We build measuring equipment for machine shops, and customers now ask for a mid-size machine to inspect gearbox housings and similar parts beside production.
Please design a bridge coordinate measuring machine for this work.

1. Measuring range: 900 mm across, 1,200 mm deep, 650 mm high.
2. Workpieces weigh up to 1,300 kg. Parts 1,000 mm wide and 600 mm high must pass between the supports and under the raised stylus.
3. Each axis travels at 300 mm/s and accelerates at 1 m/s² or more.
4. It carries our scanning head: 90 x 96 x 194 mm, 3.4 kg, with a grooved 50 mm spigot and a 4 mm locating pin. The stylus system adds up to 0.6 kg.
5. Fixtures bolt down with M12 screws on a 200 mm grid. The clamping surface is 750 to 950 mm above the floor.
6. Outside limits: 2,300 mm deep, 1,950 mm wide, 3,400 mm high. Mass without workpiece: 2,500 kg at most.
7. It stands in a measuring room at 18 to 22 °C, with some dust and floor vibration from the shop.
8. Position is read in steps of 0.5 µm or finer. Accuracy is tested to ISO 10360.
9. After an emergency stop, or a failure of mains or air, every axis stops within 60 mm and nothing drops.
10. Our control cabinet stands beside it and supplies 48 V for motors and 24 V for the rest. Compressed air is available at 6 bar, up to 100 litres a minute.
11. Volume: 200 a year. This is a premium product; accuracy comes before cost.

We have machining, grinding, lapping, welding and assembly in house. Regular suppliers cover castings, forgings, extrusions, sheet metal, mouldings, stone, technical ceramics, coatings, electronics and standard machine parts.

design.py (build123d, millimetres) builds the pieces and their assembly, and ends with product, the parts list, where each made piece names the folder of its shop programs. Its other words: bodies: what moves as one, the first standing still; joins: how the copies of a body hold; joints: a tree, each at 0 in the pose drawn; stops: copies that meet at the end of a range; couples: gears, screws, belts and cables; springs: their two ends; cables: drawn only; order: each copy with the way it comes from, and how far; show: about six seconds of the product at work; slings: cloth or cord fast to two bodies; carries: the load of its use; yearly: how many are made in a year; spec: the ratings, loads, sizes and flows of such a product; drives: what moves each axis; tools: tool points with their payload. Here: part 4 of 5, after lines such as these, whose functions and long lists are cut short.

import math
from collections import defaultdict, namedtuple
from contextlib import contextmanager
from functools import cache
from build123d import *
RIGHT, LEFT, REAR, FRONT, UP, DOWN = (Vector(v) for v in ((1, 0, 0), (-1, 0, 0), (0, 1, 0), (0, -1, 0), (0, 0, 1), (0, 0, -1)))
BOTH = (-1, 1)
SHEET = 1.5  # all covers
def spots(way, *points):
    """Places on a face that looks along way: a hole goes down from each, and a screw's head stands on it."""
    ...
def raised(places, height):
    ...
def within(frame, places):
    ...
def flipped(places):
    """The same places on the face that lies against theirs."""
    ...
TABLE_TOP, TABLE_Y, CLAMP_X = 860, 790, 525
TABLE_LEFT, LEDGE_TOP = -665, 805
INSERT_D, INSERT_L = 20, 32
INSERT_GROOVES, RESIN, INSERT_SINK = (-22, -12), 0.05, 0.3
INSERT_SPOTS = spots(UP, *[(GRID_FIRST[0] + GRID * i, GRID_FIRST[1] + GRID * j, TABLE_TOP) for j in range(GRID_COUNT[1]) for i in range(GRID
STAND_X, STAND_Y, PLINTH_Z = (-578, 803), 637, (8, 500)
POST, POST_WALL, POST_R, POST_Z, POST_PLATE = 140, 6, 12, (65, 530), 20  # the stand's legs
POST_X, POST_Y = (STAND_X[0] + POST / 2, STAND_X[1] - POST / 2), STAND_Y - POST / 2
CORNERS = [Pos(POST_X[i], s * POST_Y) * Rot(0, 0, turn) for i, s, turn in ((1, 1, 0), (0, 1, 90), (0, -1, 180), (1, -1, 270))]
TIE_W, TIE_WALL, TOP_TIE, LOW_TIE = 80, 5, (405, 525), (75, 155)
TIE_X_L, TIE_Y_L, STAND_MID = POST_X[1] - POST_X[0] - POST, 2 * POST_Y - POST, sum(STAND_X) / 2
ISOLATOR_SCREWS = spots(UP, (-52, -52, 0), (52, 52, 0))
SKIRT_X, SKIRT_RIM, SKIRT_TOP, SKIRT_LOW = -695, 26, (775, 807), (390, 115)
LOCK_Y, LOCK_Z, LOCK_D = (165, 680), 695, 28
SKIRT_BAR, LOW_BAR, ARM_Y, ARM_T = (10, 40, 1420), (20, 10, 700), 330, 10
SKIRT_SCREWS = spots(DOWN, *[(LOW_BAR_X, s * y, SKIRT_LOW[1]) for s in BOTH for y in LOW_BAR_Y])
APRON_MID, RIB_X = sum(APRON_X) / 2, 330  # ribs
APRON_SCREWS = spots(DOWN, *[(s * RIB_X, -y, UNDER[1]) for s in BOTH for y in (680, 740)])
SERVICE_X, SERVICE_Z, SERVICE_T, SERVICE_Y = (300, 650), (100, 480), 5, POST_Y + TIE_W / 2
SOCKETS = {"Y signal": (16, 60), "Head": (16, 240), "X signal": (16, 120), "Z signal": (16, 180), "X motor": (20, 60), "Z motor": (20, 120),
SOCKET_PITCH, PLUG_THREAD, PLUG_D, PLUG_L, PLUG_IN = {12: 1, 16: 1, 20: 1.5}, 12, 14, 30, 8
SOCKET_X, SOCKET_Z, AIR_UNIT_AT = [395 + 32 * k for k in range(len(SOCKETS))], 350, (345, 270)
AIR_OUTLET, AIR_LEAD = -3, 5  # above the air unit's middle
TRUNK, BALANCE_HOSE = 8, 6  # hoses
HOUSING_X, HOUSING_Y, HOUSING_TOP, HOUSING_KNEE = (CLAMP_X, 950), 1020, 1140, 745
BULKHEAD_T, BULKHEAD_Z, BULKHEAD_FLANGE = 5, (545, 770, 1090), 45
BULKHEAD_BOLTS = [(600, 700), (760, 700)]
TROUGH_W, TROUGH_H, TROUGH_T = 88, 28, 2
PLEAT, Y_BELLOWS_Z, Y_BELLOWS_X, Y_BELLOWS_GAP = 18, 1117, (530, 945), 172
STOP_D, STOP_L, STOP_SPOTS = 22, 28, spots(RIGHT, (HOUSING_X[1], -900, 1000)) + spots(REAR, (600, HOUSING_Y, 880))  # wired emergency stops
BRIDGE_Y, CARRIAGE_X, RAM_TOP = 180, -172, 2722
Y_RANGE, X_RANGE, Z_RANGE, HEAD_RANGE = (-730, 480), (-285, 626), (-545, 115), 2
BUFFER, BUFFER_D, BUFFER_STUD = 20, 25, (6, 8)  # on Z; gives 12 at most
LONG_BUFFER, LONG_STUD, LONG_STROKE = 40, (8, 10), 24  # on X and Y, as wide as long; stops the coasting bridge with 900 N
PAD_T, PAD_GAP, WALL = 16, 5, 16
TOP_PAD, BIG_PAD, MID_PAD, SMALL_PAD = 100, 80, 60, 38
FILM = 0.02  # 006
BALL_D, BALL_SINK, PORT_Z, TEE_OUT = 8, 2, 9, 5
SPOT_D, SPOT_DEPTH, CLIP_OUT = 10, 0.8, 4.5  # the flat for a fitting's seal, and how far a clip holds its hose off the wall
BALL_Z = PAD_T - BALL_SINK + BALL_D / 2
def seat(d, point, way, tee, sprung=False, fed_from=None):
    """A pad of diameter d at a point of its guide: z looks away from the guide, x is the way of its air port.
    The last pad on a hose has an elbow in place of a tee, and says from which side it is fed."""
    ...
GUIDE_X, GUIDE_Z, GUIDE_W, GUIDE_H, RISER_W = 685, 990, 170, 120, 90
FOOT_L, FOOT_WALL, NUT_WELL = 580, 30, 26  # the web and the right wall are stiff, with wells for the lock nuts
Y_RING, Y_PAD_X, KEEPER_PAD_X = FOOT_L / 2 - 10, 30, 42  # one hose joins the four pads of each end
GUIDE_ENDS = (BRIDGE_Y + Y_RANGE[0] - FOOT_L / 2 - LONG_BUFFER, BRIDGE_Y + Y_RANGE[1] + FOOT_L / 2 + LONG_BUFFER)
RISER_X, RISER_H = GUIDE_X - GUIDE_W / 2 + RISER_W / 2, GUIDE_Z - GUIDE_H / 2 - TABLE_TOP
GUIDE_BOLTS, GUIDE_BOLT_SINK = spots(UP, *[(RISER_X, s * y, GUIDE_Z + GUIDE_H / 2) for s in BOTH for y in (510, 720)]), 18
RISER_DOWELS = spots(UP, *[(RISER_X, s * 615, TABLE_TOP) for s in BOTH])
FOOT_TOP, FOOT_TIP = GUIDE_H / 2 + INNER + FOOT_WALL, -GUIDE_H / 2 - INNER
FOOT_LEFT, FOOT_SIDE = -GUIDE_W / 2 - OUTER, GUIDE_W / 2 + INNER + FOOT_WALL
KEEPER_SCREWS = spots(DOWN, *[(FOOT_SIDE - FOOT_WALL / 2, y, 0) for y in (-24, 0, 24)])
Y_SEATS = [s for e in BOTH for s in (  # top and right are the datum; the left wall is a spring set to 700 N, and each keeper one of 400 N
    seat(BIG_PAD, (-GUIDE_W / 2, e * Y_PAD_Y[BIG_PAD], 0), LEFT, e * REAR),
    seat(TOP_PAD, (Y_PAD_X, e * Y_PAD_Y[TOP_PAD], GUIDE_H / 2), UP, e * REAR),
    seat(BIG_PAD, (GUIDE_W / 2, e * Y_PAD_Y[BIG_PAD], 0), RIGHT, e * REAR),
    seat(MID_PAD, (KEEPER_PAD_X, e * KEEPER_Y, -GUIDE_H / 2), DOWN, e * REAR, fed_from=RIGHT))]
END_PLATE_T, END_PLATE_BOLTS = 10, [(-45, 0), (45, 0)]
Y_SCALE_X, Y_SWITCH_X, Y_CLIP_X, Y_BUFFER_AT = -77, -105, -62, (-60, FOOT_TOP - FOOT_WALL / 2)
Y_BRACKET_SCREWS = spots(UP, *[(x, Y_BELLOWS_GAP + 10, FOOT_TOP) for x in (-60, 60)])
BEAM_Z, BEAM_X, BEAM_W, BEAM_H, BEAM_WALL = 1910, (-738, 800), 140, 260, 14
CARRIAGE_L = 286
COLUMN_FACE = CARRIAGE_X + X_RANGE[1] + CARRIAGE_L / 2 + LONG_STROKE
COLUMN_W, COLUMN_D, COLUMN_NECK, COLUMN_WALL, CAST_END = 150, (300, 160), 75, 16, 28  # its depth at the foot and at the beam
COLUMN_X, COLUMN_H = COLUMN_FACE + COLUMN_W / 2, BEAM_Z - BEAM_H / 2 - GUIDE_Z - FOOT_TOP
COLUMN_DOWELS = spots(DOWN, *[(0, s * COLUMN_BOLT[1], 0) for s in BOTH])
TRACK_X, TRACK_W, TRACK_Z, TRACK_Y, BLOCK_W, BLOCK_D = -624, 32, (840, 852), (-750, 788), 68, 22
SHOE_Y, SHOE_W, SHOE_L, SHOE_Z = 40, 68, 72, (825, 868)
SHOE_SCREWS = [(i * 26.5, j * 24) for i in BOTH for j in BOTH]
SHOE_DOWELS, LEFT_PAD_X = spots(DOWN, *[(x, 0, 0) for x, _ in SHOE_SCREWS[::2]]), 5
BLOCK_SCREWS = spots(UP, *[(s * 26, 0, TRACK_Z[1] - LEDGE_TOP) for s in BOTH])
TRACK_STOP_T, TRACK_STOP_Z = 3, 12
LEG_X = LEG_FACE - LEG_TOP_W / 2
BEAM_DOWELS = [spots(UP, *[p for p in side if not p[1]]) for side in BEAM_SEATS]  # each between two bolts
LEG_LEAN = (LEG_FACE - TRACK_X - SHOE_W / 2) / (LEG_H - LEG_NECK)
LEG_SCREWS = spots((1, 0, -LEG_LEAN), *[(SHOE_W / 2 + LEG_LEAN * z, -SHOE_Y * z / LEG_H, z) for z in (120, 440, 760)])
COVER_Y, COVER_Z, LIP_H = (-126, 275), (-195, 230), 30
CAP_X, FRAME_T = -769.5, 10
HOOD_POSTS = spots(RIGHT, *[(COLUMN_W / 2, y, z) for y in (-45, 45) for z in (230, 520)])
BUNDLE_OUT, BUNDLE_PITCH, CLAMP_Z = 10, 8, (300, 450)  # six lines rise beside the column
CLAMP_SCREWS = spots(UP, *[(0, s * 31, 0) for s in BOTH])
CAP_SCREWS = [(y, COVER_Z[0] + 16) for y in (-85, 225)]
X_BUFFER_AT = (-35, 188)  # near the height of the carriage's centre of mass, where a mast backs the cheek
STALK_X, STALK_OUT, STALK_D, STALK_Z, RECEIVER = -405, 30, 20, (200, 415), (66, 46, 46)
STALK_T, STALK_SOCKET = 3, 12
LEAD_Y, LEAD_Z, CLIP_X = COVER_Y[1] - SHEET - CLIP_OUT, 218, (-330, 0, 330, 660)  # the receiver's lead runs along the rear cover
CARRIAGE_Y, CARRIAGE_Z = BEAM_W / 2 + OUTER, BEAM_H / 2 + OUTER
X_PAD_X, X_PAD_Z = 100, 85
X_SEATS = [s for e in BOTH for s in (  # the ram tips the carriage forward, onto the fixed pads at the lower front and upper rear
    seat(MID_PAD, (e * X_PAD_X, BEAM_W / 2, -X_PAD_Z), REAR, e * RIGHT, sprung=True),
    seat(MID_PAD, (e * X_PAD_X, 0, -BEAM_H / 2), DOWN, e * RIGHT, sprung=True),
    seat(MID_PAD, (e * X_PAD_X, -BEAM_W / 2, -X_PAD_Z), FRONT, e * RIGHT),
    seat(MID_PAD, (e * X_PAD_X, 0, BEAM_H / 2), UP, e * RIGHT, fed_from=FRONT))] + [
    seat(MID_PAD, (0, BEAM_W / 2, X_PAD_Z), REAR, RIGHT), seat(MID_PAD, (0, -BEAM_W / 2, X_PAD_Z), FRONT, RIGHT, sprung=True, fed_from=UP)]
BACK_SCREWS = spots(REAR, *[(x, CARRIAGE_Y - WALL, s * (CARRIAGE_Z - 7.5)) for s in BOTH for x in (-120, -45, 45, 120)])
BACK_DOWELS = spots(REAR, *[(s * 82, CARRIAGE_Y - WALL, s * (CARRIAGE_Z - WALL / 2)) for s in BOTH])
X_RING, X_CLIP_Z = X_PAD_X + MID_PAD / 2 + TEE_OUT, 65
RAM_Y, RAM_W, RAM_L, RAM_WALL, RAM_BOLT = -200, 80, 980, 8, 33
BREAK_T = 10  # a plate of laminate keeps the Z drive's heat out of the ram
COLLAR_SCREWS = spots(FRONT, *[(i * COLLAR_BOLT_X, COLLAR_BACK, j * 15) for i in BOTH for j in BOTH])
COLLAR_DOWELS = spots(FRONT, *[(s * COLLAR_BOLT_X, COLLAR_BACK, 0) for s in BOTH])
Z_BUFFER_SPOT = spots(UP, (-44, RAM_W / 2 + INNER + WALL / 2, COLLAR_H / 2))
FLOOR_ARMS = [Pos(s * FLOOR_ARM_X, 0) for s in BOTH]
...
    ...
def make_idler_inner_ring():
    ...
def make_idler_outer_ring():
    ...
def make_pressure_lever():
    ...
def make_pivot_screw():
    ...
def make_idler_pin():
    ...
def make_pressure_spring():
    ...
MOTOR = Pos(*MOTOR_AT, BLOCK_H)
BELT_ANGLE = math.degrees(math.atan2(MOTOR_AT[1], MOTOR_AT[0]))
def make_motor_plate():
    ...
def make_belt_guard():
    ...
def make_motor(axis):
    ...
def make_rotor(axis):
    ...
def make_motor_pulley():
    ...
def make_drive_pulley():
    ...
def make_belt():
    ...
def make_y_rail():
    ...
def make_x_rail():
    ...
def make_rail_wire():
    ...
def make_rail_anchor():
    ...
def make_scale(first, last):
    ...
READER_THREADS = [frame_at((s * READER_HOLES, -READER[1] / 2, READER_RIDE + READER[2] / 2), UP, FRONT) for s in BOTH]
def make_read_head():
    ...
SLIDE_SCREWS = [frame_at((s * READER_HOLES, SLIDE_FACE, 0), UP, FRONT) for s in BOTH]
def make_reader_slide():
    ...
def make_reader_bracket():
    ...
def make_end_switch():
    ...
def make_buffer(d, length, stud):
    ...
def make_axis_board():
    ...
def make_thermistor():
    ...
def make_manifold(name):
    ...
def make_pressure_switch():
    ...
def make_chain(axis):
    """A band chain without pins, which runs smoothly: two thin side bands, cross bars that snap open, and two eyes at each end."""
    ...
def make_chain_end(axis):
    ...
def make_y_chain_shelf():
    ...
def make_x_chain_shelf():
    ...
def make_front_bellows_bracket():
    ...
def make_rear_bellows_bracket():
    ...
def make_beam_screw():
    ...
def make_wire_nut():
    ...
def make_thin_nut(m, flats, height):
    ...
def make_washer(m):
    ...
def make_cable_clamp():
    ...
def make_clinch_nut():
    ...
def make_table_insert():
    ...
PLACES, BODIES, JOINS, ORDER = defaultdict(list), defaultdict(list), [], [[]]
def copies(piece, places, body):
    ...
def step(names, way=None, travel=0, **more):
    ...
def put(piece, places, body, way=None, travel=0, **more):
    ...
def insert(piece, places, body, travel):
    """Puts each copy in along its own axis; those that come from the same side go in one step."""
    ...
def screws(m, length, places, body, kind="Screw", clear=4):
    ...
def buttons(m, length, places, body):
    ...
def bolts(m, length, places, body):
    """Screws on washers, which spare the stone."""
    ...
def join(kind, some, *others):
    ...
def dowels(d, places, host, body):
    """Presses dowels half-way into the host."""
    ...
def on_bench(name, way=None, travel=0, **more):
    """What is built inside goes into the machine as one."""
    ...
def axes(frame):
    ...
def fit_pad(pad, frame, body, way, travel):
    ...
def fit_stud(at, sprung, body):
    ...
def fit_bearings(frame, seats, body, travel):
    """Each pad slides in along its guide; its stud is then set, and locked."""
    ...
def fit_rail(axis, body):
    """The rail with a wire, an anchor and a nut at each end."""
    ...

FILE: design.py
def fit_drive(axis, body, rail_body):
    """The unit comes with its rail between roller and idler. Its four screws draw it to the wall, which presses the spring.
    Then the anchors are screwed on, and the nuts draw the wires taut. All screws and wires get thread locker."""
    unit, shaft, rotor, lever, idler = DRIVES[axis], *(f"{axis} {name}" for name in ("shaft", "rotor", "lever", "idler"))
    _, y, z = axes(unit)
    with on_bench(f"{axis} drive", -y, 120):
        dowels(5, within(unit, flipped(DRIVE_DOWELS)), put("Drive housing", unit, body), body)
        with on_bench(f"{axis} roller", z, 80):
            roller = put("Drive shaft", unit, shaft)
            for level, way, travel in zip(BEARING_Z, (-z, z), (15, 60)):
                rings = step(copies("Main outer ring", unit * Pos(0, 0, level), body) + copies("Main inner ring", unit * Pos(0, 0, level), shaft), way, travel)
                join("press", roller, rings[1:])
        put("Bearing spacer", unit * Pos(0, 0, BEARING_Z[1] + MAIN_BEARING[2]), body, z, 50)
        put("Motor plate", unit * Pos(0, 0, BLOCK_H), body, z, 30)
        screws(5, 12, within(unit, raised(PLATE_SCREWS, MOTOR_PLATE_T)), body)
        step(copies(f"{axis} motor", unit * MOTOR, body) + copies(f"{axis} rotor", unit * MOTOR, rotor), -z, 35)
        screws(4, 12, within(unit * MOTOR, raised(MOTOR_SCREWS, MOTOR_PLATE_T)), body)
        insert("Motor plug", [unit * MOTOR * MOTOR_SOCKETS[axis] * Pos(0, 0, PLUG_IN)], body, 12)
        put("Drive pulley", unit, shaft, z, 30)
        screws(5, 6, within(unit, spots(LEFT, (FLAT_DEPTH - SHAFT_D / 2 - 6, 0, SET_SCREW_Z))), shaft, "Set screw")
        put("Motor pulley", unit * Pos(*MOTOR_AT), rotor, z, 25)
        screws(3, 6, within(unit * Pos(*MOTOR_AT), spots(RIGHT, (MOTOR_SHAFT / 2 - 0.5 + 6, 0, SET_SCREW_Z))), rotor, "Set screw")
        put("Belt", unit * Pos(0, 0, BELT_Z) * Rot(0, 0, BELT_ANGLE), body, in_place="wound")  # a closed belt, laid over both pulleys with the motor slid in
        with on_bench(f"{axis} rail", y, 50):
            fit_rail(axis, rail_body)
        with on_bench(f"{axis} lever", y, 45):
            fork = put("Pressure lever", unit * Pos(0, 0, RAIL_Z), lever)
            at = unit * Pos(0, IDLER_Y, RAIL_Z - IDLER[2] / 2)
            step(copies("Idler outer ring", at * Pos(0, 0, 0.5), idler) + copies("Idler inner ring", at, lever), y, 40)
            join("press", put("Idler pin", unit * Pos(0, IDLER_Y, RAIL_Z - LEVER_T / 2), lever, z, 30), fork)
        insert("Pivot screw", within(unit, PIVOT_SPOT), body, 70)
        put("Pressure spring", unit * spots(REAR, (SPRING_X, MOUNT_Y - SPRING_L, RAIL_Z))[0], lever, y, 30)
    screws(6, 25, within(unit, raised(DRIVE_SCREWS, EAR_T)), body)
    screws(5, 20, [p for at in ANCHORS[axis] for p in within(at, raised(ANCHOR_SCREWS, ANCHOR[2]))], rail_body)
    plate = unit * Pos(0, 0, BLOCK_H)
    insert(f"Spacer M4x{GUARD_LIFT}", within(plate, GUARD_POSTS), body, 28)
    put("Belt guard", plate, body, -y, 110)
    buttons(4, 8, within(plate, raised(GUARD_POSTS, GUARD_LIFT + SHEET)), body)


def fit_reader(axis, body):
    at, seat_at = READERS[axis], READER_SEATS[axis]
    _, across, out = axes(at)
    with on_bench(f"{axis} reader", out, 60):
        put("Read head", at, body)
        put("Reader slide", at, body, -across, 30)
        screws(3, 8, within(at, raised(READER_THREADS, SLIDE_T)), body)
        put("Reader bracket", seat_at, body, -across, 30)
        screws(3, 6, within(at * Pos(0, 0, SLIDE_Z), raised(SLIDE_SCREWS, BRACKET_T)), body)
    screws(4, 8, within(seat_at, raised(READER_SCREWS, BRACKET_T)), body)


def fit_switch(at, body):
    insert("End switch", [at], body, 14)
    screws(3, 16, within(at, raised(SWITCH_SCREWS, SWITCH[2] - 3)), body)


def fit_board(axis, body, wall):
    at = BOARDS[axis]
    join("glue", insert("Thermistor", [at * Pos(*THERMISTOR_AT)], body, 20), wall)  # with heat-conducting epoxy
    insert("Spacer M3x8", within(at, BOARD_SCREWS), body, 10)
    insert("Axis board", [at * Pos(0, 0, BOARD_LIFT)], body, 20)
    screws(3, 6, within(at, raised(BOARD_SCREWS, BOARD_LIFT + BOARD_T)), body)


def fit_manifold(name, body):
    insert(f"{name} manifold", [MANIFOLDS[name]], body, 20)
    screws(4, 25, within(MANIFOLDS[name], raised(MANIFOLD_SCREWS, MANIFOLD[2])), body)


def fit_chain_end(axis, moving, body):
    insert(f"{axis} chain end", [CHAIN_AT[axis] * chain_end(axis, moving)], body, 30)
    buttons(4, 8, raised(chain_spots(axis, moving), TONGUE_T), body)


def fit_chain(axis, fixed, moving, *path):
    """Its fixed end is there already."""
    fit_chain_end(axis, True, moving)
    join("snap", put(f"{axis} chain", CHAIN_AT[axis], fixed, path=[tuple(axes(CHAIN_AT[axis])[0] * -14), *path]), [f"{axis} chain end-{k}" for k in (1, 2)])


# ---- Stand: MIG welded, then coated
legs = put("Stand leg", within(Pos(0, 0, POST_Z[0]), CORNERS), "base")
for name, z, way in (("Stand foot plate", POST_Z[0] - POST_PLATE, DOWN), ("Stand top plate", POST_Z[1], UP)):
    for leg, plate in zip(legs, put(name, within(Pos(0, 0, z), CORNERS), "base", way, 30)):
        join("weld", [leg], [plate])
ties = {}
for level, heights in (("Low", LOW_TIE), ("Top", TOP_TIE)):
    for s, ends in zip(BOTH, (legs[2:], legs[:2])):
        ties[level, s] = put(f"{level} cross tie", frame_at((STAND_MID, s * POST_Y, sum(heights) / 2), REAR, RIGHT), "base", s * REAR, 130)
        join("weld", ties[level, s], ends)
    for x, way, ends in zip(POST_X, (LEFT, RIGHT), (legs[1:3], legs[::3])):
        ties[level, x] = put(f"{level} side tie", frame_at((x, 0, sum(heights) / 2), RIGHT, FRONT), "base", way, 130)
        join("weld", ties[level, x], ends)
arms = put("Skirt arm", [Pos(0, s * ARM_Y) for s in BOTH], "base", UP, 60)
join("weld", arms, ties["Top", POST_X[0]], put("Skirt bar", Pos(SKIRT_X + SHEET + SKIRT_BAR[0] / 2, 0, LOCK_Z), "base", LEFT, 40))
join("weld", arms, put("Skirt low bar", LOW_BAR_AT, "base", DOWN, 30))
APRONS = [Pos(APRON_MID, 0) * Rot(0, 0, turn) for turn in (0, 180)]
for s, apron in zip(BOTH, APRONS):
    join("weld", put("Apron rib", [apron * Pos(t * RIB_X, 0) for t in BOTH], "base", UP, 60), ties["Top", s])
for k, corner in enumerate(CORNERS, 1):
    with on_bench(f"foot {k}", DOWN, 100):
        put("Levelling foot", corner, "base")
        put("Foot nut", corner * Pos(0, 0, POST_Z[0] - POST_PLATE - 10), "base", UP, 60)
put("Isolator", isolators := within(Pos(0, 0, POST_Z[1] + POST_PLATE), CORNERS), "base", UP, 40)
screws(8, 25, [p for at in isolators for p in within(at, raised(ISOLATOR_SCREWS, 8))], "base")
with on_bench("service plate", REAR, 160):
    put("Service plate", SERVICE, "base")
    put("Reservoir", SERVICE * TANK, "base", FRONT, 30)
    screws(5, 12, within(SERVICE * TANK, raised(TANK_SCREWS, SERVICE_T)), "base")
screws(5, 12, within(SERVICE, SERVICE_SCREWS), "base")
for name, at in zip(SOCKETS, within(SERVICE, SOCKET_SPOTS)):
    insert(f"{name} socket", [at], "base", 20)
insert("Air unit", [SERVICE * AIR_UNIT], "base", 40)
screws(4, 8, within(SERVICE * AIR_UNIT, raised(AIR_UNIT_SCREWS, 4)), "base")

# ---- Table
table = put("Table", Location(), "base", UP, 250)
join("rests", table, [f"Isolator-{k}" for k in (1, 2, 3, 4)])
join("glue", insert("Table insert", raised(INSERT_SPOTS, -INSERT_SINK), "base", INSERT_L + 5), table)
for name, s in zip(("Front bulkhead", "Rear bulkhead"), BOTH):
    put(name, Location(), "base", s * REAR, 80)
    screws(8, 20, spots(s * REAR, *[(x, s * (TABLE_Y + BULKHEAD_T), z) for x, z in BULKHEAD_BOLTS]), "base")
with on_bench("trough", UP, 300):
    join("press", put("Chain trough", TROUGH, "base"), insert("Clinch nut", [p * Pos(0, 0, -TROUGH_T) * Rot(180, 0, 0) for p in chain_spots("Y", False)], "base", 10))
buttons(5, 8, TROUGH_SCREWS, "base")
fit_chain_end("Y", False, "base")

# ---- Y axis
dowels(12, RISER_DOWELS, table, "base")
dowels(12, raised(RISER_DOWELS, RISER_H), put("Guide riser", RISER, "base", UP, 260), "base")
with on_bench("guided side", UP, 260):
    foot = put("Guided foot", FOOT, "bridge")
    join("glue", insert("Cable clip", [FOOT * frame_at((Y_CLIP_X, e * Y_RING, FOOT_TOP - FOOT_WALL), RIGHT, DOWN) for e in BOTH], "bridge", 15), foot)
    with on_bench("column", UP, 40):
        column = put("Column", COLUMN, "bridge")
        dowels(8, within(COLUMN, COLUMN_DOWELS), column, "bridge")
    screws(10, 45, within(FOOT, FOOT_COLUMN_SCREWS), "bridge")
    dowels(8, within(BRIDGE, BEAM_DOWELS[1]), column, "bridge")
    with on_bench("guide", DOWN, 200):
        join("glue", put("Y guide", GUIDE, "base"), put("Y scale", READERS["Y"] * Rot(0, 0, 180), "base", UP, 20))
    for keeper in within(FOOT, KEEPERS):
        put("Keeper", keeper, "bridge", DOWN, 30)
        screws(6, 30, within(keeper, raised(KEEPER_SCREWS, WALL)), "bridge")
    fit_bearings(FOOT, Y_SEATS, "bridge", 100)
bolts(12, 200, raised(GUIDE_BOLTS, -GUIDE_BOLT_SINK), "base")
for s, y in zip(BOTH, GUIDE_ENDS):
    put("Guide end plate", GUIDE * Pos(0, y + (s > 0) * END_PLATE_T), "base", s * REAR, 40)
    insert("Long buffer", within(GUIDE, spots(s * FRONT, (Y_BUFFER_AT[0], y, Y_BUFFER_AT[1]))), "base", 14)
screws(10, 30, within(GUIDE, raised(GUIDE_THREADS, END_PLATE_T)), "base")
fit_drive("Y", "bridge", "base")
fit_reader("Y", "bridge")
for at in SWITCHES["Y"]:
    fit_switch(at, "bridge")
fit_board("Y", "bridge", column)
fit_manifold("Column", "bridge")
insert("Cable clamp", CLAMPS, "bridge", 25)
screws(4, 25, [p for at in CLAMPS for p in within(at, raised(CLAMP_SCREWS, BUNDLE_OUT + 8))], "bridge")
put("Y chain shelf", FOOT, "bridge", RIGHT, 160)
screws(5, 12, within(FOOT, raised(Y_SHELF_SCREWS, SHELF_T)), "bridge")
fit_chain("Y", "base", "bridge", (0, 0, 30), (160, 0, 0))
for name, turn in (("Front", 180), ("Rear", 0)):
    put(f"{name} bellows bracket", FOOT, "bridge", UP, 40)
    screws(4, 8, within(FOOT * Rot(0, 0, turn), raised(Y_BRACKET_SCREWS, BRACKET_T)), "bridge")

# ---- Beam and left leg are joined on the bench, and lowered as one onto the column's dowels and the left pad
LEFT_PAD = seat(BIG_PAD, (TRACK_X + LEFT_PAD_X, BRIDGE_Y + SHOE_Y, LEDGE_TOP), UP, FRONT, fed_from=LEFT)
fit_pad(LEFT_PAD, Location(), "bridge", UP, 80)
insert("Pad ball", [LEFT_PAD.at * Pos(0, 0, FILM + BALL_Z)], "bridge", 60)
with on_bench("beam and leg", UP, 100):
    support = put("Support leg", LEG, "bridge")
    with on_bench("leg cover", Vector(-LEG_LEAN, 0, -1).normalized(), 900):  # TIG welded at both corners
        join("weld", put("Leg cover", LEG, "bridge"), put("Leg plate", LEG, "bridge", RIGHT, 30))
    buttons(5, 10, within(LEG, raised(LEG_SCREWS, SHEET)), "bridge")
    dowels(5, within(LEG, SHOE_DOWELS), support, "bridge")
    put("Shoe", LEG, "bridge", DOWN, 30)
    screws(6, 45, within(LEG, spots(DOWN, *[(x, y, 10 - SHOE_H) for x, y in SHOE_SCREWS])), "bridge")
    dowels(8, within(BRIDGE, BEAM_DOWELS[0]), support, "bridge")
    join("glue", put("Beam", BRIDGE, "bridge", UP, 60), put("X scale", READERS["X"] * Rot(0, 0, 180), "bridge", REAR, 20))
    insert("Beam screw", within(BRIDGE, BEAM_SCREWS[0]), "bridge", BEAM_H + 20)
insert("Beam screw", within(BRIDGE, BEAM_SCREWS[1]), "bridge", BEAM_H + 20)
put("Track block", TRACK_BLOCKS, "base", UP, 70)
screws(6, 50, [p for at in TRACK_BLOCKS for p in within(at, raised(BLOCK_SCREWS, -7))], "base")
put("Track", Pos(TRACK_X, sum(TRACK_Y) / 2, TRACK_Z[0]), "base", FRONT, 1600)
screws(5, 16, [at * Pos(TRACK_SCREW_X, 0, TRACK_Z[1] - LEDGE_TOP - 5.5) for at in TRACK_BLOCKS], "base")
for s, y in zip(BOTH, TRACK_Y):
    put("Track stop", Pos(TRACK_X, y + s * TRACK_STOP_T / 2, LEDGE_TOP), "base", s * REAR, 20)
    buttons(5, 10, spots(s * REAR, (TRACK_X, y + s * TRACK_STOP_T, LEDGE_TOP + TRACK_STOP_Z)), "base")

# ---- X axis
for s, x in zip(BOTH, FRAME_X):
    put("End frame", BRIDGE * Pos(x, 0), "bridge", s * RIGHT, 60)
screws(8, 25, within(BRIDGE, raised(BEAM_THREADS, FRAME_T)), "bridge")
for s, x, length in zip(BOTH, BEAM_X, X_BUFFER_POSTS):
    post = within(BRIDGE, spots(s * LEFT, (x, *X_BUFFER_AT)))
    insert(f"Spacer M8x{length}", post, "bridge", 16)
    insert("Long buffer", raised(post, length), "bridge", 14)
carriage = put("Carriage", CARRIAGE, "carriage", FRONT, 220)
with on_bench("back plate", REAR, 40):
    back_plate = put("Back plate", CARRIAGE, "carriage")
    dowels(5, within(CARRIAGE, flipped(BACK_DOWELS)), back_plate, "carriage")
screws(6, 30, within(CARRIAGE, raised(BACK_SCREWS, WALL)), "carriage")
fit_bearings(CARRIAGE, X_SEATS[-2:], "carriage", 190)
fit_bearings(CARRIAGE, X_SEATS[:-2], "carriage", 90)
for e in BOTH:
    join("glue", put("Cable clip", CARRIAGE * frame_at((e * X_RING, CARRIAGE_Y - WALL, X_CLIP_Z), UP, FRONT), "carriage", e * RIGHT, 20), back_plate)
fit_reader("X", "carriage")
fit_drive("X", "carriage", "bridge")
for at in SWITCHES["X"]:
    fit_switch(at, "carriage")
fit_board("X", "carriage", back_plate)
fit_board("Z", "carriage", carriage)
fit_manifold("Carriage", "carriage")
insert("Pressure switch", within(MANIFOLDS["Carriage"], SENSOR_PORT), "carriage", 8)
put("X chain shelf", CARRIAGE, "carriage", REAR, 120)
screws(5, 12, within(CARRIAGE, raised(X_SHELF_SCREWS, SHELF_T)), "carriage")
with on_bench("tray", FRONT, 420):
    tray = put("Beam tray", BRIDGE, "bridge")
    join("press", insert("Clinch nut", within(BRIDGE, [p * Rot(180, 0, 0) for p in raised(TRAY_SCREWS, -SHEET)]) + [p * Pos(0, 0, -SHEET) * Rot(180, 0, 0) for p in chain_spots("X", False)], "bridge", 10), tray)
buttons(4, 10, within(BRIDGE, [p for x in FRAME_X for p in frame_screws(x)[2]]), "bridge")
fit_chain_end("X", False, "bridge")
fit_chain("X", "bridge", "carriage", (0, 110, 0))

# ---- Z axis
for name, collar, tee in zip(("lower collar", "upper collar"), COLLARS, (UP, DOWN)):
    with on_bench(name, FRONT, 60):
        dowels(5, within(collar, flipped(COLLAR_DOWELS)), put("Collar", collar, "carriage"), "carriage")
        for pad in z_seats(tee)[:2]:
            fit_stud(collar * pad.at, pad.sprung, "carriage")
            fit_pad(pad, collar, "carriage", FRONT, 30)
    screws(6, 35, within(collar, raised(COLLAR_SCREWS, 20)), "carriage")
insert("Buffer", within(COLLARS[1], Z_BUFFER_SPOT), "carriage", 12)
with on_bench("ram", UP, 600):
    join("glue", put("Ram", RAM, "ram"), put("Z scale", READERS["Z"], "ram", RIGHT, 20))
    put("Thermal break", RAM, "ram", UP, 20)
    with on_bench("balance", UP, 770):
        put("Ram cap", CAP, "ram")
        step(copies("Balance cylinder", CAP, "ram") + copies("Balance rod", CAP, "carriage"), DOWN, 320)
    screws(5, 35, within(CAP, raised(RAM_THREADS[:4], RAM_CAP_T)), "ram")
    with on_bench("hanger", REAR, 40):
        dowels(5, within(CAP, flipped(HANGER_DOWELS)), put("Hanger", CAP, "ram"), "ram")
    screws(6, 20, within(CAP, raised(HANGER_SCREWS, HANGER_T - 6.5)), "ram")
for collar, tee in zip(COLLARS, (UP, DOWN)):
    fit_bearings(collar, z_seats(tee)[2:], "carriage", 60)
with on_bench("Z reader", RIGHT, 45):
    put("Read head", READERS["Z"], "carriage")
    put("Z reader bracket", COLLARS[0], "carriage", FRONT, 30)
    screws(3, 8, within(READERS["Z"], raised(READER_THREADS, BRACKET_T)), "carriage")
screws(3, 8, within(COLLARS[0], raised(Z_READER_SCREWS, BRACKET_T)), "carriage")
with on_bench("tower frame", path=[(0, 0, 12), (0, 260, 0)]):  # TIG welded
    base = put("Mast base", CARRIAGE, "carriage")
    masts = put("Mast", [CARRIAGE * Pos(s * MAST_X, MAST_Y, MAST_Z[0]) for s in BOTH], "carriage", UP, 30)
    join("weld", masts, base, put("Crown", CARRIAGE, "carriage", UP, 30))
    join("weld", masts[1:], put("Chain tab", CARRIAGE, "carriage", LEFT, 30))
screws(8, 20, within(CARRIAGE, raised(BASE_SCREWS, BASE_T)), "carriage")
screws(5, 16, within(CARRIAGE, raised(ROD_SCREW, -6)), "carriage")
insert("Buffer", within(CARRIAGE, TOP_BUFFER), "carriage", 12)
for at in SWITCHES["Z"]:
    fit_switch(at, "carriage")
fit_drive("Z", "ram", "carriage")
insert("Regulator", [REGULATOR], "carriage", 30)
screws(4, 12, within(REGULATOR, raised(REGULATOR_SCREWS, 4)), "carriage")
fit_chain_end("Z", False, "carriage")
fit_chain("Z", "carriage", "ram", (0, -220, 0))
for s in BOTH:
    put("Cheek", CARRIAGE * Pos(s * (CARRIAGE_L + CHEEK_T) / 2, 0), "carriage", s * RIGHT, 30)
    buttons(4, 10, within(CARRIAGE, raised(cheek_screws(s), CHEEK_T)), "carriage")

# ---- Head and stylus
put("Head adapter", HEAD, "ram", DOWN, 40)
screws(5, 20, within(HEAD, spots(DOWN, *[(*p, 6) for p in RAM_SCREWS])), "ram", clear=14)
with on_bench("head", DOWN, 60):
    step([n for piece, body in (("Probe head", "ram"), ("Head x stage", "head x"), ("Head y stage", "head y"), ("Head z stage", "head z")) for n in copies(piece, HEAD, body)])
    insert("Head plug", within(HEAD, HEAD_SOCKET), "ram", 12)
insert("Cone screw", within(HEAD, HEAD_SET_SCREWS), "ram", CONE_L + 10)
join("magnet", put("Stylus plate", HEAD * Pos(0, 0, PLATE_Z), "head z", DOWN, 30), ["Head z stage-1"])
put("Stylus cube", HEAD * Pos(0, 0, PLATE_Z - PLATE_T - CUBE / 2), "head z", DOWN, 20)
STYLUS = HEAD * Pos(0, 0, PLATE_Z - PLATE_T - CUBE)
TIP = STYLUS * Pos(0, 0, -STYLUS_L)
step(copies("Stylus", STYLUS, "head z") + copies("Stylus ball", TIP, "head z"), DOWN, 20)

# ---- Covers of the bridge and the tower; the corners are TIG welded and ground flush
with on_bench("rear cover", REAR, 200):
    rear_cover = put("Beam rear cover", BRIDGE, "bridge")
    join("press", insert("Clinch nut", within(BRIDGE, [p * Rot(180, 0, 0) for p in raised(STALK_SCREWS, -SHEET)]), "bridge", 10), rear_cover)
    join("glue", insert("Cable clip", [BRIDGE * frame_at((x, COVER_Y[1] - SHEET, LEAD_Z), RIGHT, FRONT) for x in CLIP_X], "bridge", 15), rear_cover)
    insert("Cover grommet", within(BRIDGE, COVER_GROMMET), "bridge", 8)
buttons(4, 8, within(BRIDGE, raised(TRAY_SCREWS, SHEET)), "bridge")
buttons(4, 10, within(BRIDGE, frame_screws(FRAME_X[0])[1]), "bridge")
for k, (name, at) in enumerate((("Left bellows", BRIDGE * Pos(BEAM_X[0], 0)), ("Right bellows", CARRIAGE * Pos(CARRIAGE_L / 2 + CHEEK_T, 0))), 1):
    join("glue", put(name, at, "carriage", path=[(0, 0, 35), (0, -340, 0)]), [f"End frame-{k}", f"Cheek-{k}"])  # on hook-and-loop tape, which peels off
insert("Spacer M4x20", within(BRIDGE, spots(LEFT, *[(BEAM_X[0] - FRAME_T, *p) for p in CAP_SCREWS])), "bridge", 12)
put("Beam end cap", BRIDGE, "bridge", LEFT, 50)

buttons(4, 10, within(BRIDGE, spots(LEFT, *[(CAP_X, *p) for p in CAP_SCREWS]) + raised(frame_screws(FRAME_X[0])[0], SHEET)), "bridge")
with on_bench("stalk", REAR, 60):
    bracket = put("Stalk bracket", BRIDGE, "bridge")
    join("weld", bracket, put("Stalk", BRIDGE * Pos(STALK_X, COVER_Y[1] + STALK_OUT, STALK_Z[0]), "bridge", UP, 30))
    insert("Stalk grommet", within(BRIDGE, STALK_GROMMET), "bridge", 8)
buttons(4, 8, within(BRIDGE, raised(STALK_SCREWS, STALK_T)), "bridge")
put("Receiver", receiver := BRIDGE * Pos(STALK_X, COVER_Y[1] + STALK_OUT, STALK_Z[1]), "bridge", UP, 30)
screws(5, 12, within(receiver, raised(RECEIVER_SCREW, STALK_D / 2 + 12 - RECEIVER[1] / 2)), "bridge", "Set screw")
for arm in within(CARRIAGE, FLOOR_ARMS):
    put("Floor arm", arm, "carriage", FRONT, 60)
    screws(5, 16, within(arm, raised(FLOOR_ARM_SCREWS, SHELF_T)), "carriage")
with on_bench("tower front", FRONT, 380):
    hood = put("Tower front", CARRIAGE, "carriage")
    join("weld", hood, right := put("Tower right side", CARRIAGE, "carriage", RIGHT, 30))
    join("weld", hood + right, put("Tower roof", CARRIAGE, "carriage", UP, 30), put("Tower floor", CARRIAGE, "carriage", DOWN, 30))
    join("weld", hood, nose := put("Tower nose", CARRIAGE, "carriage", FRONT, 30))
    for s in BOTH:
        join("weld", nose, put("Nose cheek", CARRIAGE * Pos(s * (TOWER_X - SHEET / 2), 0), "carriage", s * RIGHT, 30))
buttons(4, 10, within(CARRIAGE, ROOF_SCREWS), "carriage")
buttons(4, 8, within(CARRIAGE, TOWER_FLOOR_SCREWS), "carriage")
with on_bench("tower back", path=[(0, 30, 0), (0, 0, 900)]):
    back = put("Tower back", CARRIAGE, "carriage")
    for s in BOTH:
        join("weld", back, put("Tower rear side", CARRIAGE * Pos(s * (TOWER_X - SHEET / 2), 0), "carriage", s * RIGHT, 30))
buttons(4, 8, within(CARRIAGE, [p for s in BOTH for p in spots(s * RIGHT, *[(s * TOWER_X, TOWER_SCREW_Y, z) for z in TOWER_SCREW_Z])]), "carriage")

# ---- Side housing; the ledges are spot welded
LEDGE_Z, BELLOWS_X = Y_BELLOWS_Z, sum(Y_BELLOWS_X) / 2
with on_bench("inner wall", path=[(-80, 0, 0), (0, 0, 360)]):
    join("weld", put("Housing inner wall", Location(), "base"), put("Bellows ledge", Pos(HOUSING_X[0] + SHEET, 0, LEDGE_Z) * Rot(180, 0, 0), "base", RIGHT, 60))
buttons(5, 8, wall_screws(0), "base")
for side, y in (("Front", SHEET - HOUSING_Y), ("Rear", BRIDGE_Y + Y_BELLOWS_GAP)):
    join("glue", put(f"{side} bellows", frame_at((BELLOWS_X, y, Y_BELLOWS_Z), REAR, UP), "base", RIGHT, 450), [f"Housing {side.lower()}-1", f"{side} bellows bracket-1"])  # on hook-and-loop tape
with on_bench("outer wall", RIGHT, 450):
    walls = put("Front outer wall", Location(), "base") + put("Rear outer wall", Location(), "base", REAR, 30)
    join("weld", walls[:1], walls[1:])
    join("weld", walls, put("Bellows ledge", Pos(HOUSING_X[1] - SHEET, 0, LEDGE_Z) * Rot(0, 180, 0), "base", LEFT, 200))
    for wall, name in zip(walls, ("Housing front", "Housing rear")):
        join("weld", [wall], put(name, Location(), "base", LEFT, 200))
    insert("Wired stop", STOP_SPOTS, "base", STOP_L + 4)
    insert("Stop nut", flipped(raised(STOP_SPOTS, -SHEET)), "base", STOP_L + 4)
buttons(5, 8, wall_screws(1), "base")
insert(f"Spacer M8x{HOOD_POST_L}", within(COLUMN, HOOD_POSTS), "bridge", 12)
put("Column rear", BRIDGE, "bridge", REAR, 320)
buttons(4, 10, within(BRIDGE, raised(frame_screws(FRAME_X[1])[1], SHEET)), "bridge")
with on_bench("column front", FRONT, 600):
    join("weld", put("Column front", BRIDGE, "bridge"), put("Column shoulder", BRIDGE, "bridge", UP, 30), put("Column roof", BRIDGE, "bridge", UP, 30))
buttons(4, 10, within(BRIDGE, raised(frame_screws(FRAME_X[1])[0], SHEET)), "bridge")
buttons(8, 12, within(BRIDGE, HOOD_SCREWS), "bridge")

# ---- Plinth, aprons and skirts
for name, way, middle, face, half in (("Plinth side", LEFT, STAND_MID, STAND_MID - STAND_X[0], STAND_Y), ("Plinth side", RIGHT, STAND_MID, STAND_X[1] - STAND_MID, STAND_Y),
                                      ("Plinth front", FRONT, STAND_MID, STAND_Y, STAND_X[1] - STAND_MID), ("Plinth rear", REAR, STAND_MID, STAND_Y, STAND_X[1] - STAND_MID)):
    path = [(-25, 0, 0), (0, -1400, 0)] if way == LEFT else [tuple(way * 220)]  # the left one slides in behind the skirts' arms
    put(name, frame_at(Vector(middle, 0) + way * face, UP.cross(way), UP), "base", path=path)
    buttons(5, 10, plinth_screws(way, (middle, 0, 0), face + SHEET, half), "base")
for s, apron in zip(BOTH, APRONS):
    put("Apron", apron, "base", s * REAR, 260)
    buttons(5, 10, within(apron, APRON_SCREWS), "base")
for name in ("Front skirt", "Rear skirt"):
    put(name, Pos(SKIRT_X, 0), "base", LEFT, 120)
insert("Cover screw", spots(LEFT, *[(SKIRT_X, s * y, LOCK_Z) for s in BOTH for y in LOCK_Y]), "base", 16)
buttons(5, 10, SKIRT_SCREWS, "base")

# ---- Reference sphere and console
PILLAR_ON = HOLDER * Pos(*PILLAR_AT, HOLDER_BASE[2])
SPHERE = PILLAR_ON * STEM * Pos(0, 0, STEM_L)
with on_bench("sphere holder", UP, 60):
    put("Holder base", HOLDER, "base")
    put("Holder pillar", PILLAR_ON, "base", UP, 30)
    screws(8, 35, within(HOLDER, raised(PILLAR_SCREWS, -22)), "base")
    insert("Holder knob", within(HOLDER, KNOB_SPOT), "base", 16)
    step(copies("Sphere stem", PILLAR_ON * STEM, "base") + copies("Reference sphere", SPHERE, "base"), axes(SPHERE)[2], 20)
screws(12, 50, within(HOLDER, raised(HOLDER_BOLT, -14)), "base", clear=20)
console = Pos(*CONSOLE_AT, TABLE_TOP) * Rot(0, 0, CONSOLE_TURN)
step(copies("Console", console, "base") + [n for piece, *places in (("Console keys", (0, -32)), ("Joystick", (-130, 25), (130, 25)), ("Stop button", (15, 68)), ("Speed knob", (-42, 55)))
                                           for n in copies(piece, [console * CONSOLE_TOP * Pos(*p) for p in places], "base")], UP, 60)
join("rests", ["Console-1"], table)


# ======== Cables and hoses
def run(body, frame, *points):
    return [(body, (frame * Pos(*p)).position, None) for p in points]


def cable(d, finish, *runs):
    """A cable through the corners of its runs, bent round each at a little over three diameters, unless the run gives its way there."""
    corners, through = [c for r in runs for c in r], []
    ways = [(b[1] - a[1]) for a, b in zip(corners, corners[1:])]
    for k, (body, point, given) in enumerate(corners):
        before, after = ways[max(k - 1, 0)], ways[min(k, len(ways) - 1)]
        angle = before.get_angle(after)
        reach = min(3.3 * d * math.tan(math.radians(angle) / 2), (0.9 if k == 1 else 0.49) * before.length, (0.9 if k == len(ways) - 1 else 0.49) * after.length)
        ends = ((0, given),) if given else ((-reach, before), (reach, after)) if angle > 1 else ((0, after),)
        through += [[body, [round(v, 1) for v in point + way.normalized() * far], [round(v, 3) for v in way.normalized()]] for far, way in ends]
    return {"d": d, "finish": finish, "through": through}


def loop(axis, lane, fixed, moving):
    """Through a chain, from its fixed to its moving end."""
    _, radius, *runs = CHAINS[axis]
    bend = [(fixed if turn < 90 else moving, Plane(CHAIN_AT[axis] * Rot(0, turn, 0) * Pos(0, lane, -radius))) for turn in range(0, 181, 45)]
    return run(fixed, CHAIN_AT[axis], (runs[0], lane, -radius)) + [(body, at.origin, -at.x_dir) for body, at in bend] + run(moving, CHAIN_AT[axis], (runs[1], lane, radius))


def plug(axis, name, body, out=20):
    """Straight into a plug of an axis board."""
    return run(body, BOARDS[axis], *[(*BOARD_PLUGS[name], BOARD_LIFT + BOARD_T + z) for z in (out, 2)])


def port(name, number, out=26):
    """Out of a port of a manifold."""
    body = "bridge" if name == "Column" else "carriage"
    return run(body, MANIFOLDS[name], *[(list(MANIFOLD_PORTS[name])[number], 0, MANIFOLD[2] + z) for z in (-4, out)])


def outlet(axis, body, out):
    return run(body, DRIVES[axis] * MOTOR * MOTOR_SOCKETS[axis], *[(0, 0, z) for z in (out, PLUG_IN + PLUG_L)])


def to_bridge(k, start):
    """From the service plate over the stand, and through the Y chain in lane k."""
    lane, y, low = (k - 3.5) * 8.5, 430 - 10 * k, TROUGH_FLOOR + CHAIN_H / 2
    x, z = start[0], start[2]
    return run("base", Location(), start, (x, y, z), (x, y, 600), (Y_CHAIN_X + lane, y, 600), (Y_CHAIN_X + lane, y - 70, 600), (Y_CHAIN_X + lane, y - 130, low)) + loop("Y", -lane, "base", "bridge")


def from_socket(name):
    k = list(SOCKETS).index(name)
    return to_bridge(k + 1, (SOCKET_X[k], SERVICE_Y + SERVICE_T - 10, SOCKET_Z))


def to_safety(*points):
    """Through these points of the base, into the safety socket."""
    return run("base", Location(), *points, *[(SOCKET_X[-1], SERVICE_Y + SERVICE_T - out, SOCKET_Z) for out in (40, 10)])


def up_foot(k):
    """From the Y chain up the outside of the foot, to the column."""
    x, y, z = Y_CHAIN_X - GUIDE_X + (k - 3.5) * 8.5, 30 + 8 * k, Y_SHELF_TOP + CHAIN_H / 2
    return run("bridge", FOOT, (x, y, z), (x, y, z + 50), (FOOT_SIDE + 15, y, -70), (FOOT_SIDE + 15, y, FOOT_TOP + 25))


def up_column(j):
    """Up beside the column, back to the rear of the tray, and through the X chain in lane j."""
    x, y, lane, z = COLUMN_FACE + COLUMN_W + BUNDLE_OUT, BUNDLE_PITCH * (j - 2.5), (j - 2.5) * 7.8, COVER_Z[0] + SHEET + CHAIN_H / 2
    return run("bridge", BRIDGE, (x, y, -650), (x, y, -262), (x, 125, -262), (x - 26, X_CHAIN_Y + lane, -240), (x - 26, X_CHAIN_Y + lane, z)) + loop("X", lane, "bridge", "carriage")


def off_x_chain(j, x, *points):
    y = X_CHAIN_Y + (j - 2.5) * 7.8
    return run("carriage", CARRIAGE, (x, y, X_SHELF_TOP + CHAIN_H / 2), *[(p[0], y, p[1]) if len(p) == 2 else p for p in points])


def up_tower(i, low):
    """Up beside the right mast, over the tab, and through the Z chain in lane i."""
    x, top = Z_CHAIN_X + 9 * i, Z_TAB_Z + 60
    return run("carriage", CARRIAGE, (x, 60, low), (x, 60, top), (x, Z_TAB_Y - CHAIN_H / 2, top)) + loop("Z", -9 * i, "carriage", "ram")


def off_z_chain(i, z, *points):
    return run("ram", CAP, (Z_CHAIN_X + 9 * i, HANGER_Y - CHAIN_H / 2, z), *points)


def down_ram():
    """Past the cylinder, and through a coil that lets the head down far enough to unplug it."""
    top, drop, plug_top = -CYLINDER_L - 60, 26, HEAD_TOP - BREAK_T + SPIGOT_H + PLUG_L
    coil = [Plane(CAP * Rot(0, 0, 90 * k) * Pos(CAP_WAY_X, 0, top - k * drop)) for k in range(1, 4)]
    return (run("ram", CAP, (CAP_WAY_X, 0, top + 40)) + [("ram", at.origin, at.y_dir * (math.pi * CAP_WAY_X / 2) + DOWN * drop) for at in coil]
            + run("ram", CAP, (0, 0, plug_top + 16), (0, 0, plug_top)))


def y_ring(e):
    """Down through the read head's window and round the guide; a clip lifts it over the scale."""
    x, z, y, clip = GUIDE_W / 2 + PORT_Z, GUIDE_H / 2 + PORT_Z, e * Y_RING, FOOT_TOP - FOOT_WALL - CLIP_OUT
    return run("bridge", FOOT, (-x, e * 27, FOOT_TOP + 40), (-x, e * 27, -53), (-x, y, -53), (-x, y, clip), (Y_CLIP_X + 17, y, clip), (0, y, z), (x, y, z), (x, y, -z), (KEEPER_PAD_X, y, -z))


def into_carriage(z):
    return run("carriage", CARRIAGE, (FEED_HOLE[0], CARRIAGE_Y + 40, z), (FEED_HOLE[0], BEAM_W / 2 + PORT_Z, z))


def x_ring(e):
    """Round the beam; a clip holds it off the scale."""
    x, y, z, clip = e * X_RING, BEAM_W / 2 + PORT_Z, BEAM_H / 2 + PORT_Z, CARRIAGE_Y - WALL - CLIP_OUT
    return into_carriage(FEED_HOLE[1] + 2) + run("carriage", CARRIAGE, (x, clip, FEED_HOLE[1] + 2), (x, clip, 0), (x, y, -55), (x, y, -z), (x, -y, -z), (x, -y, z), (x, 0, z))


def x_upper_ring():
    x, y, z = MID_PAD / 2 + TEE_OUT, BEAM_W / 2 + PORT_Z, BEAM_H / 2 + PORT_Z
    return into_carriage(FEED_HOLE[1] - 5) + run("carriage", CARRIAGE, (-52, y, FEED_HOLE[1] - 5), (-52, y, 44), (x, y, 44), (x, y, z), (x, -y, z), (x, -y, X_PAD_Z))


def z_ring(k, side):
    r, z = RAM_W / 2 + PORT_Z, side * (SMALL_PAD / 2 + TEE_OUT)
    return run("carriage", COLLARS[k], (-112, 50, z + side * 36), (-r - 2, 50, z + side * 36), (-r, 22, z), (-r, -r, z), (r, -r, z), (r, r, z), (-RAM_W / 4, r, z))


def from_switch(at, body, out=14):
    return run(body, at, *[(SWITCH_NOSE - SWITCH[0] - x, 0, SWITCH[2] / 2) for x in (0, out)])


def from_reader(axis, body, out=11, end=-1):
    return run(body, READERS[axis], *[(end * (READER[0] / 2 + x), 0, READER_RIDE + READER[2] / 2) for x in (0, out)])


def round_column(side, z):
    """Round the front or the rear of the column, from its right face to its left."""
    x, y = COLUMN_W / 2 + 18, side * (column_depth(z) / 2 + 18)
    return run("bridge", COLUMN, (x, y, z), (3 - x, y, z))


AIR, POWER, SIGNAL = "#3c8fd8 plastic", "#e07a1c rubber", "black rubber"
TANK_INLET, TANK_OUTLET = (tuple(p.position) for p in within(SERVICE * TANK, raised(TANK_PORTS, -4)))
AIR_X, AIR_Y, LEAD_AT = AIR_UNIT_AT[0], SERVICE_Y + SERVICE_T, AIR_UNIT_AT[1] + AIR_LEAD
LEFT_HOSE = (-BIG_PAD / 2 - TEE_OUT, LEDGE_TOP + PORT_Z - SHOE_Z[1])
# A hose that feeds several pads is drawn as one, though it is cut at each tee
CABLES = [
    cable(6, POWER, from_socket("Y motor"), run("bridge", FOOT, (Y_CHAIN_X - GUIDE_X + 3.5 * 8.5, -8, Y_SHELF_TOP + CHAIN_H / 2)), outlet("Y", "bridge", 60)),
    cable(6, POWER, from_socket("X motor"), up_foot(5), up_column(4), off_x_chain(4, 126, (126, 200, 60), (126, 200, -150)), outlet("X", "carriage", 68)),
    cable(7, POWER, from_socket("Z motor"), up_foot(6), up_column(5), off_x_chain(5, 90, (90, 190)), up_tower(-1, 190), off_z_chain(-1, 122), outlet("Z", "ram", 75)),
    cable(5, SIGNAL, from_socket("Y signal"), up_foot(1), round_column(1, 190), plug("Y", "trunk", "bridge", 28)),
    cable(5, SIGNAL, from_socket("X signal"), up_foot(3), up_column(2), off_x_chain(2, 90, (90, 172), (-92, 160, 172)), plug("X", "trunk", "carriage", 43)),
    cable(5, SIGNAL, from_socket("Z signal"), up_foot(4), up_column(3), off_x_chain(3, 114, (114, 188), (114, -165, 188)), plug("Z", "trunk", "carriage", 48)),
    cable(6, SIGNAL, from_socket("Head"), up_foot(2), up_column(1), off_x_chain(1, 108, (108, 190)), up_tower(1, 190), off_z_chain(1, 118, (CAP_WAY_X, 0, 118)), down_ram()),
    cable(4, SIGNAL, to_safety((AIR_X, AIR_Y, LEAD_AT), (AIR_X, AIR_Y - 40, LEAD_AT), (AIR_X, AIR_Y - 40, 385), (SOCKET_X[-1], AIR_Y - 40, 385))),
    cable(5, SIGNAL, run("base", STOP_SPOTS[0], (0, 0, -STOP_L), (0, 0, -50)), to_safety((900, -900, 700), (900, -805, 536), (900, 470, 536), (650, 470, 536), (650, 470, SOCKET_Z), (SOCKET_X[-1], 520, SOCKET_Z))),
    cable(5, SIGNAL, run("base", STOP_SPOTS[1], (0, 0, -STOP_L), (0, 0, -50)), to_safety((600, 970, 760), (600, 805, 536), (SOCKET_X[-1], 470, 536), (SOCKET_X[-1], 470, SOCKET_Z))),
    cable(4, SIGNAL, run("bridge", BRIDGE, *[(STALK_X, COVER_Y[1] + STALK_OUT, z) for z in (STALK_Z[1], GROMMET_Z)], (STALK_X, COVER_Y[1] - 30, GROMMET_Z), (STALK_X, LEAD_Y, LEAD_Z),
                         (788, LEAD_Y, LEAD_Z), (788, LEAD_Y, -100), (770, 110, -160)), round_column(1, 380)[1:], plug("Y", "spare", "bridge", 28)),
    cable(3, SIGNAL, from_reader("Y", "bridge"), run("bridge", COLUMN, (Y_SCALE_X - COLUMN_X + GUIDE_X, 29, 60), (-115, 8, 160)), plug("Y", "reader", "bridge")),
    *[cable(3, SIGNAL, from_switch(at, "bridge", 200), run("bridge", COLUMN, (-131, e * 59, 240)), plug("Y", name, "bridge", 30)) for e, at, name in zip(BOTH, SWITCHES["Y"], ("switch 2", "switch 1"))],
    cable(3, SIGNAL, from_reader("X", "carriage", end=1), run("carriage", CARRIAGE, (X_READER_X - 29, 137, X_SCALE_Z)), plug("X", "reader", "carriage")),
    *[cable(3, SIGNAL, from_switch(at, "carriage", 44), run("carriage", CARRIAGE, (e * 70, 125, -CARRIAGE_Z - SWITCH[2] / 2), (-128, 128, -110), (-128, 128, 50)), plug("X", name, "carriage"))
      for e, at, name in zip(BOTH, SWITCHES["X"], ("switch 2", "switch 1"))],
    cable(3, SIGNAL, run("carriage", MANIFOLDS["Carriage"] * SENSOR_PORT[0], (0, 0, SENSOR_L), (0, 0, SENSOR_L + 8)), run("carriage", CARRIAGE, (-40, 140, 90)), plug("X", "spare", "carriage", 28)),
    cable(3, SIGNAL, from_reader("Z", "carriage", 40), plug("Z", "reader", "carriage", 30)),
    cable(3, SIGNAL, from_switch(SWITCHES["Z"][0], "carriage", 40), run("carriage", CARRIAGE, (-124, -125, 180), (30, -125, 180), (44, -140, 140)), plug("Z", "switch 1", "carriage", 26)),
    cable(3, SIGNAL, run("carriage", SWITCHES["Z"][1], (12, 0, SWITCH[2]), (12, 0, 96)), run("carriage", CARRIAGE, (131, Z_SWITCH_Y, 185)), plug("Z", "switch 2", "carriage", 28)),
    *[cable(3, SIGNAL, run(body, BOARDS[axis], *[(*THERMISTOR_AT, z) for z in (THERMISTOR_H, 40)]), plug(axis, "thermistor", body, 30))
      for axis, body in (("Y", "bridge"), ("X", "carriage"), ("Z", "carriage"))],
    cable(TRUNK, AIR, run("base", Location(), (AIR_X, AIR_Y + 4, TANK_INLET[2]), (AIR_X, *TANK_INLET[1:]), TANK_INLET)),
    cable(TRUNK, AIR, to_bridge(0, TANK_OUTLET), up_foot(0), round_column(1, 110), port("Column", 0, 29)[::-1]),
    *[cable(4, AIR, port("Column", number, 22), y_ring(e)) for e, number in zip(BOTH, (3, 1))],
    cable(4, AIR, port("Column", 2), run("bridge", COLUMN, (-135, 45, 250), (-125, 45, 430), (0, 45, 430), (0, 0, 560)), run("bridge", BRIDGE, (COLUMN_X, 0, -80), (LEG_X, 0, -80), (LEG_X, 0, -200)),
          run("bridge", LEG, (LEG_PRINTS[0][1], 0, 120), (LEG_PRINTS[0][1], 0, -8), (LEG_PRINTS[0][1], -62, -8), (-30, -72, -8), (-30, -72, LEFT_HOSE[1]), (-30, *LEFT_HOSE), (LEFT_PAD_X, *LEFT_HOSE))),
    cable(TRUNK, AIR, port("Column", 4, 29), round_column(-1, 110)[::-1], up_column(0), off_x_chain(0, 96), port("Carriage", 0)[::-1]),
    *[cable(4, AIR, port("Carriage", number), x_ring(e)) for e, number in zip(BOTH, (6, 5))],
    cable(4, AIR, port("Carriage", 4), x_upper_ring()),
    *[cable(4, AIR, port("Carriage", 3 - k, 30), run("carriage", CARRIAGE, *[(x, y, 186 + 5 * k) for x, y in ((66 + 10 * k, 153), (-112, 120), (-112, -110))]), z_ring(k, side)) for k, side in enumerate((1, -1))],
    cable(BALANCE_HOSE, AIR, port("Carriage", 1, 24), run("carriage", CARRIAGE, (86, 147, MAST_Z[0] + 24)), run("carriage", REGULATOR, (-9, 79, 24), (-9, 14, 24))),
    cable(BALANCE_HOSE, AIR, run("carriage", REGULATOR, (9, 14, 24), (9, 55, 24)), run("carriage", CARRIAGE, (Z_CHAIN_X, 123, MAST_Z[0] + 24)), up_tower(0, MAST_Z[0] + 24),
          off_z_chain(0, 132, (-CAP_WAY_X, 45, 132), (-CAP_WAY_X, 0, 85), (-CAP_WAY_X, 0, -8))),
]

def placed(name, piece):
    return [at * piece for at in PLACES[name]]


if __name__ == "__main__":
    assembly = Compound(children=[
        *placed("Stand leg", make_stand_leg()),  # Stand leg
        *placed("Stand foot plate", make_stand_foot_plate()),  # Stand foot plate
        *placed("Stand top plate", make_stand_top_plate()),  # Stand top plate
        *placed("Low cross tie", make_low_cross_tie()),  # Low cross tie
        *placed("Low side tie", make_low_side_tie()),  # Low side tie
        *placed("Top cross tie", make_top_cross_tie()),  # Top cross tie
        *placed("Top side tie", make_top_side_tie()),  # Top side tie
        *placed("Skirt arm", make_skirt_arm()),  # Skirt arm
        *placed("Skirt bar", make_skirt_bar()),  # Skirt bar
        *placed("Skirt low bar", make_skirt_low_bar()),  # Skirt low bar
        *placed("Apron rib", make_apron_rib()),  # Apron rib
        *placed("Levelling foot", make_levelling_foot()),  # Levelling foot
        *placed("Foot nut", make_thin_nut(20, 30, 10)),  # Foot nut
        *placed("Isolator", make_isolator()),  # Isolator
        *placed("Service plate", make_service_plate()),  # Service plate
        *placed("Reservoir", make_reservoir()),  # Reservoir
        *placed("Y signal socket", make_socket("Y signal")),  # Y signal socket
        *placed("Head socket", make_socket("Head")),  # Head socket
        *placed("X signal socket", make_socket("X signal")),  # X signal socket
        *placed("Z signal socket", make_socket("Z signal")),  # Z signal socket
        *placed("X motor socket", make_socket("X motor")),  # X motor socket
        *placed("Z motor socket", make_socket("Z motor")),  # Z motor socket
        *placed("Y motor socket", make_socket("Y motor")),  # Y motor socket
        *placed("Safety socket", make_socket("Safety")),  # Safety socket
        *placed("Air unit", make_air_unit()),  # Air unit
        *placed("Table", make_table()),  # Table
        *placed("Table insert", make_table_insert()),  # Table insert
        *placed("Front bulkhead", make_front_bulkhead()),  # Front bulkhead
        *placed("Rear bulkhead", make_rear_bulkhead()),  # Rear bulkhead
        *placed("Chain trough", make_chain_trough()),  # Chain trough
        *placed("Clinch nut", make_clinch_nut()),  # Clinch nut
        *placed("Y chain end", make_chain_end("Y")),  # Y chain end
        *placed("Guide riser", make_guide_riser()),  # Guide riser
        *placed("Guided foot", make_guided_foot()),  # Guided foot
        *placed("Column", make_column()),  # Column
        *placed("Y guide", make_y_guide()),  # Y guide
        *placed("Y scale", make_scale(*Y_RANGE)),  # Y scale
        *placed("Keeper", make_keeper()),  # Keeper
        *placed("Nozzle", make_nozzle()),  # Nozzle
        *placed("Top pad", make_top_pad()),  # Top pad
        *placed("Large pad", make_large_pad()),  # Large pad
        *placed("Air tee", make_air_tee()),  # Air tee
        *placed("Ball stud", make_ball_stud()),  # Ball stud
        *placed("Lock nut", make_thin_nut(12, 18, 6)),  # Lock nut
        *placed("Medium pad", make_medium_pad()),  # Medium pad
        *placed("Air elbow", make_air_elbow()),  # Air elbow
        *placed("Washer M12", make_washer(12)),  # Washer M12
        *placed("Guide end plate", make_guide_end_plate()),  # Guide end plate
        *placed("Long buffer", make_buffer(LONG_BUFFER, LONG_BUFFER, LONG_STUD)),  # Long buffer
        *placed("Buffer", make_buffer(BUFFER_D, BUFFER, BUFFER_STUD)),  # Buffer
        *placed("Rail anchor", make_rail_anchor()),  # Rail anchor
        *placed("Rail wire", make_rail_wire()),  # Rail wire
        *placed("Wire nut", make_wire_nut()),  # Wire nut
        *placed("Drive housing", make_drive_housing()),  # Drive housing
        *placed("Drive shaft", make_drive_shaft()),  # Drive shaft
        *placed("Main outer ring", make_main_outer_ring()),  # Main outer ring
        *placed("Main inner ring", make_main_inner_ring()),  # Main inner ring
        *placed("Bearing spacer", make_bearing_spacer()),  # Bearing spacer
        *placed("Motor plate", make_motor_plate()),  # Motor plate
        *placed("Y motor", make_motor("Y")),  # Y motor
        *placed("Y rotor", make_rotor("Y")),  # Y rotor
        *placed("Motor plug", make_plug()),  # Motor plug
        *placed("Drive pulley", make_drive_pulley()),  # Drive pulley
        *placed("Motor pulley", make_motor_pulley()),  # Motor pulley
        *placed("Belt", make_belt()),  # Belt
        *placed("Y rail", make_y_rail()),  # Y rail
        *placed("Pressure lever", make_pressure_lever()),  # Pressure lever
        *placed("Idler outer ring", make_idler_outer_ring()),  # Idler outer ring
        *placed("Idler inner ring", make_idler_inner_ring()),  # Idler inner ring
        *placed("Idler pin", make_idler_pin()),  # Idler pin
        *placed("Pivot screw", make_pivot_screw()),  # Pivot screw
        *placed("Pressure spring", make_pressure_spring()),  # Pressure spring
        *placed("Belt guard", make_belt_guard()),  # Belt guard
        *placed("Read head", make_read_head()),  # Read head
        *placed("Reader slide", make_reader_slide()),  # Reader slide
        *placed("Reader bracket", make_reader_bracket()),  # Reader bracket
        *placed("End switch", make_end_switch()),  # End switch
        *placed("Axis board", make_axis_board()),  # Axis board
        *placed("Thermistor", make_thermistor()),  # Thermistor
        *placed("Column manifold", make_manifold("Column")),  # Column manifold
        *placed("Cable clamp", make_cable_clamp()),  # Cable clamp
        *placed("Y chain shelf", make_y_chain_shelf()),  # Y chain shelf
        *placed("Y chain", make_chain("Y")),  # Y chain
        *placed("Front bellows bracket", make_front_bellows_bracket()),  # Front bellows bracket
        *placed("Rear bellows bracket", make_rear_bellows_bracket()),  # Rear bellows bracket
        *placed("Pad ball", make_pad_ball()),  # Pad ball
        *placed("Support leg", make_support_leg()),  # Support leg
        *placed("Leg cover", make_leg_cover()),  # Leg cover
        *placed("Leg plate", make_leg_plate()),  # Leg plate
        *placed("Shoe", make_shoe()),  # Shoe
        *placed("Track block", make_track_block()),  # Track block
        *placed("Track", make_track()),  # Track
        *placed("Track stop", make_track_stop()),  # Track stop
        *placed("Beam", make_beam()),  # Beam
        *placed("X scale", make_scale(*X_RANGE)),  # X scale
        *placed("Beam screw", make_beam_screw()),  # Beam screw
        *placed("End frame", make_end_frame()),  # End frame
        *placed("Carriage", make_carriage()),  # Carriage
        *placed("Back plate", make_back_plate()),  # Back plate
        *placed("Disc spring stack", make_disc_spring_stack()),  # Disc spring stack
        *placed("Spring stud", make_spring_stud()),  # Spring stud
        *placed("X motor", make_motor("X")),  # X motor
        *placed("X rotor", make_rotor("X")),  # X rotor
        *placed("X rail", make_x_rail()),  # X rail
        *placed("Carriage manifold", make_manifold("Carriage")),  # Carriage manifold
        *placed("Pressure switch", make_pressure_switch()),  # Pressure switch
        *placed("X chain shelf", make_x_chain_shelf()),  # X chain shelf
        *placed("Beam tray", make_beam_tray()),  # Beam tray
        *placed("X chain end", make_chain_end("X")),  # X chain end
        *placed("X chain", make_chain("X")),  # X chain
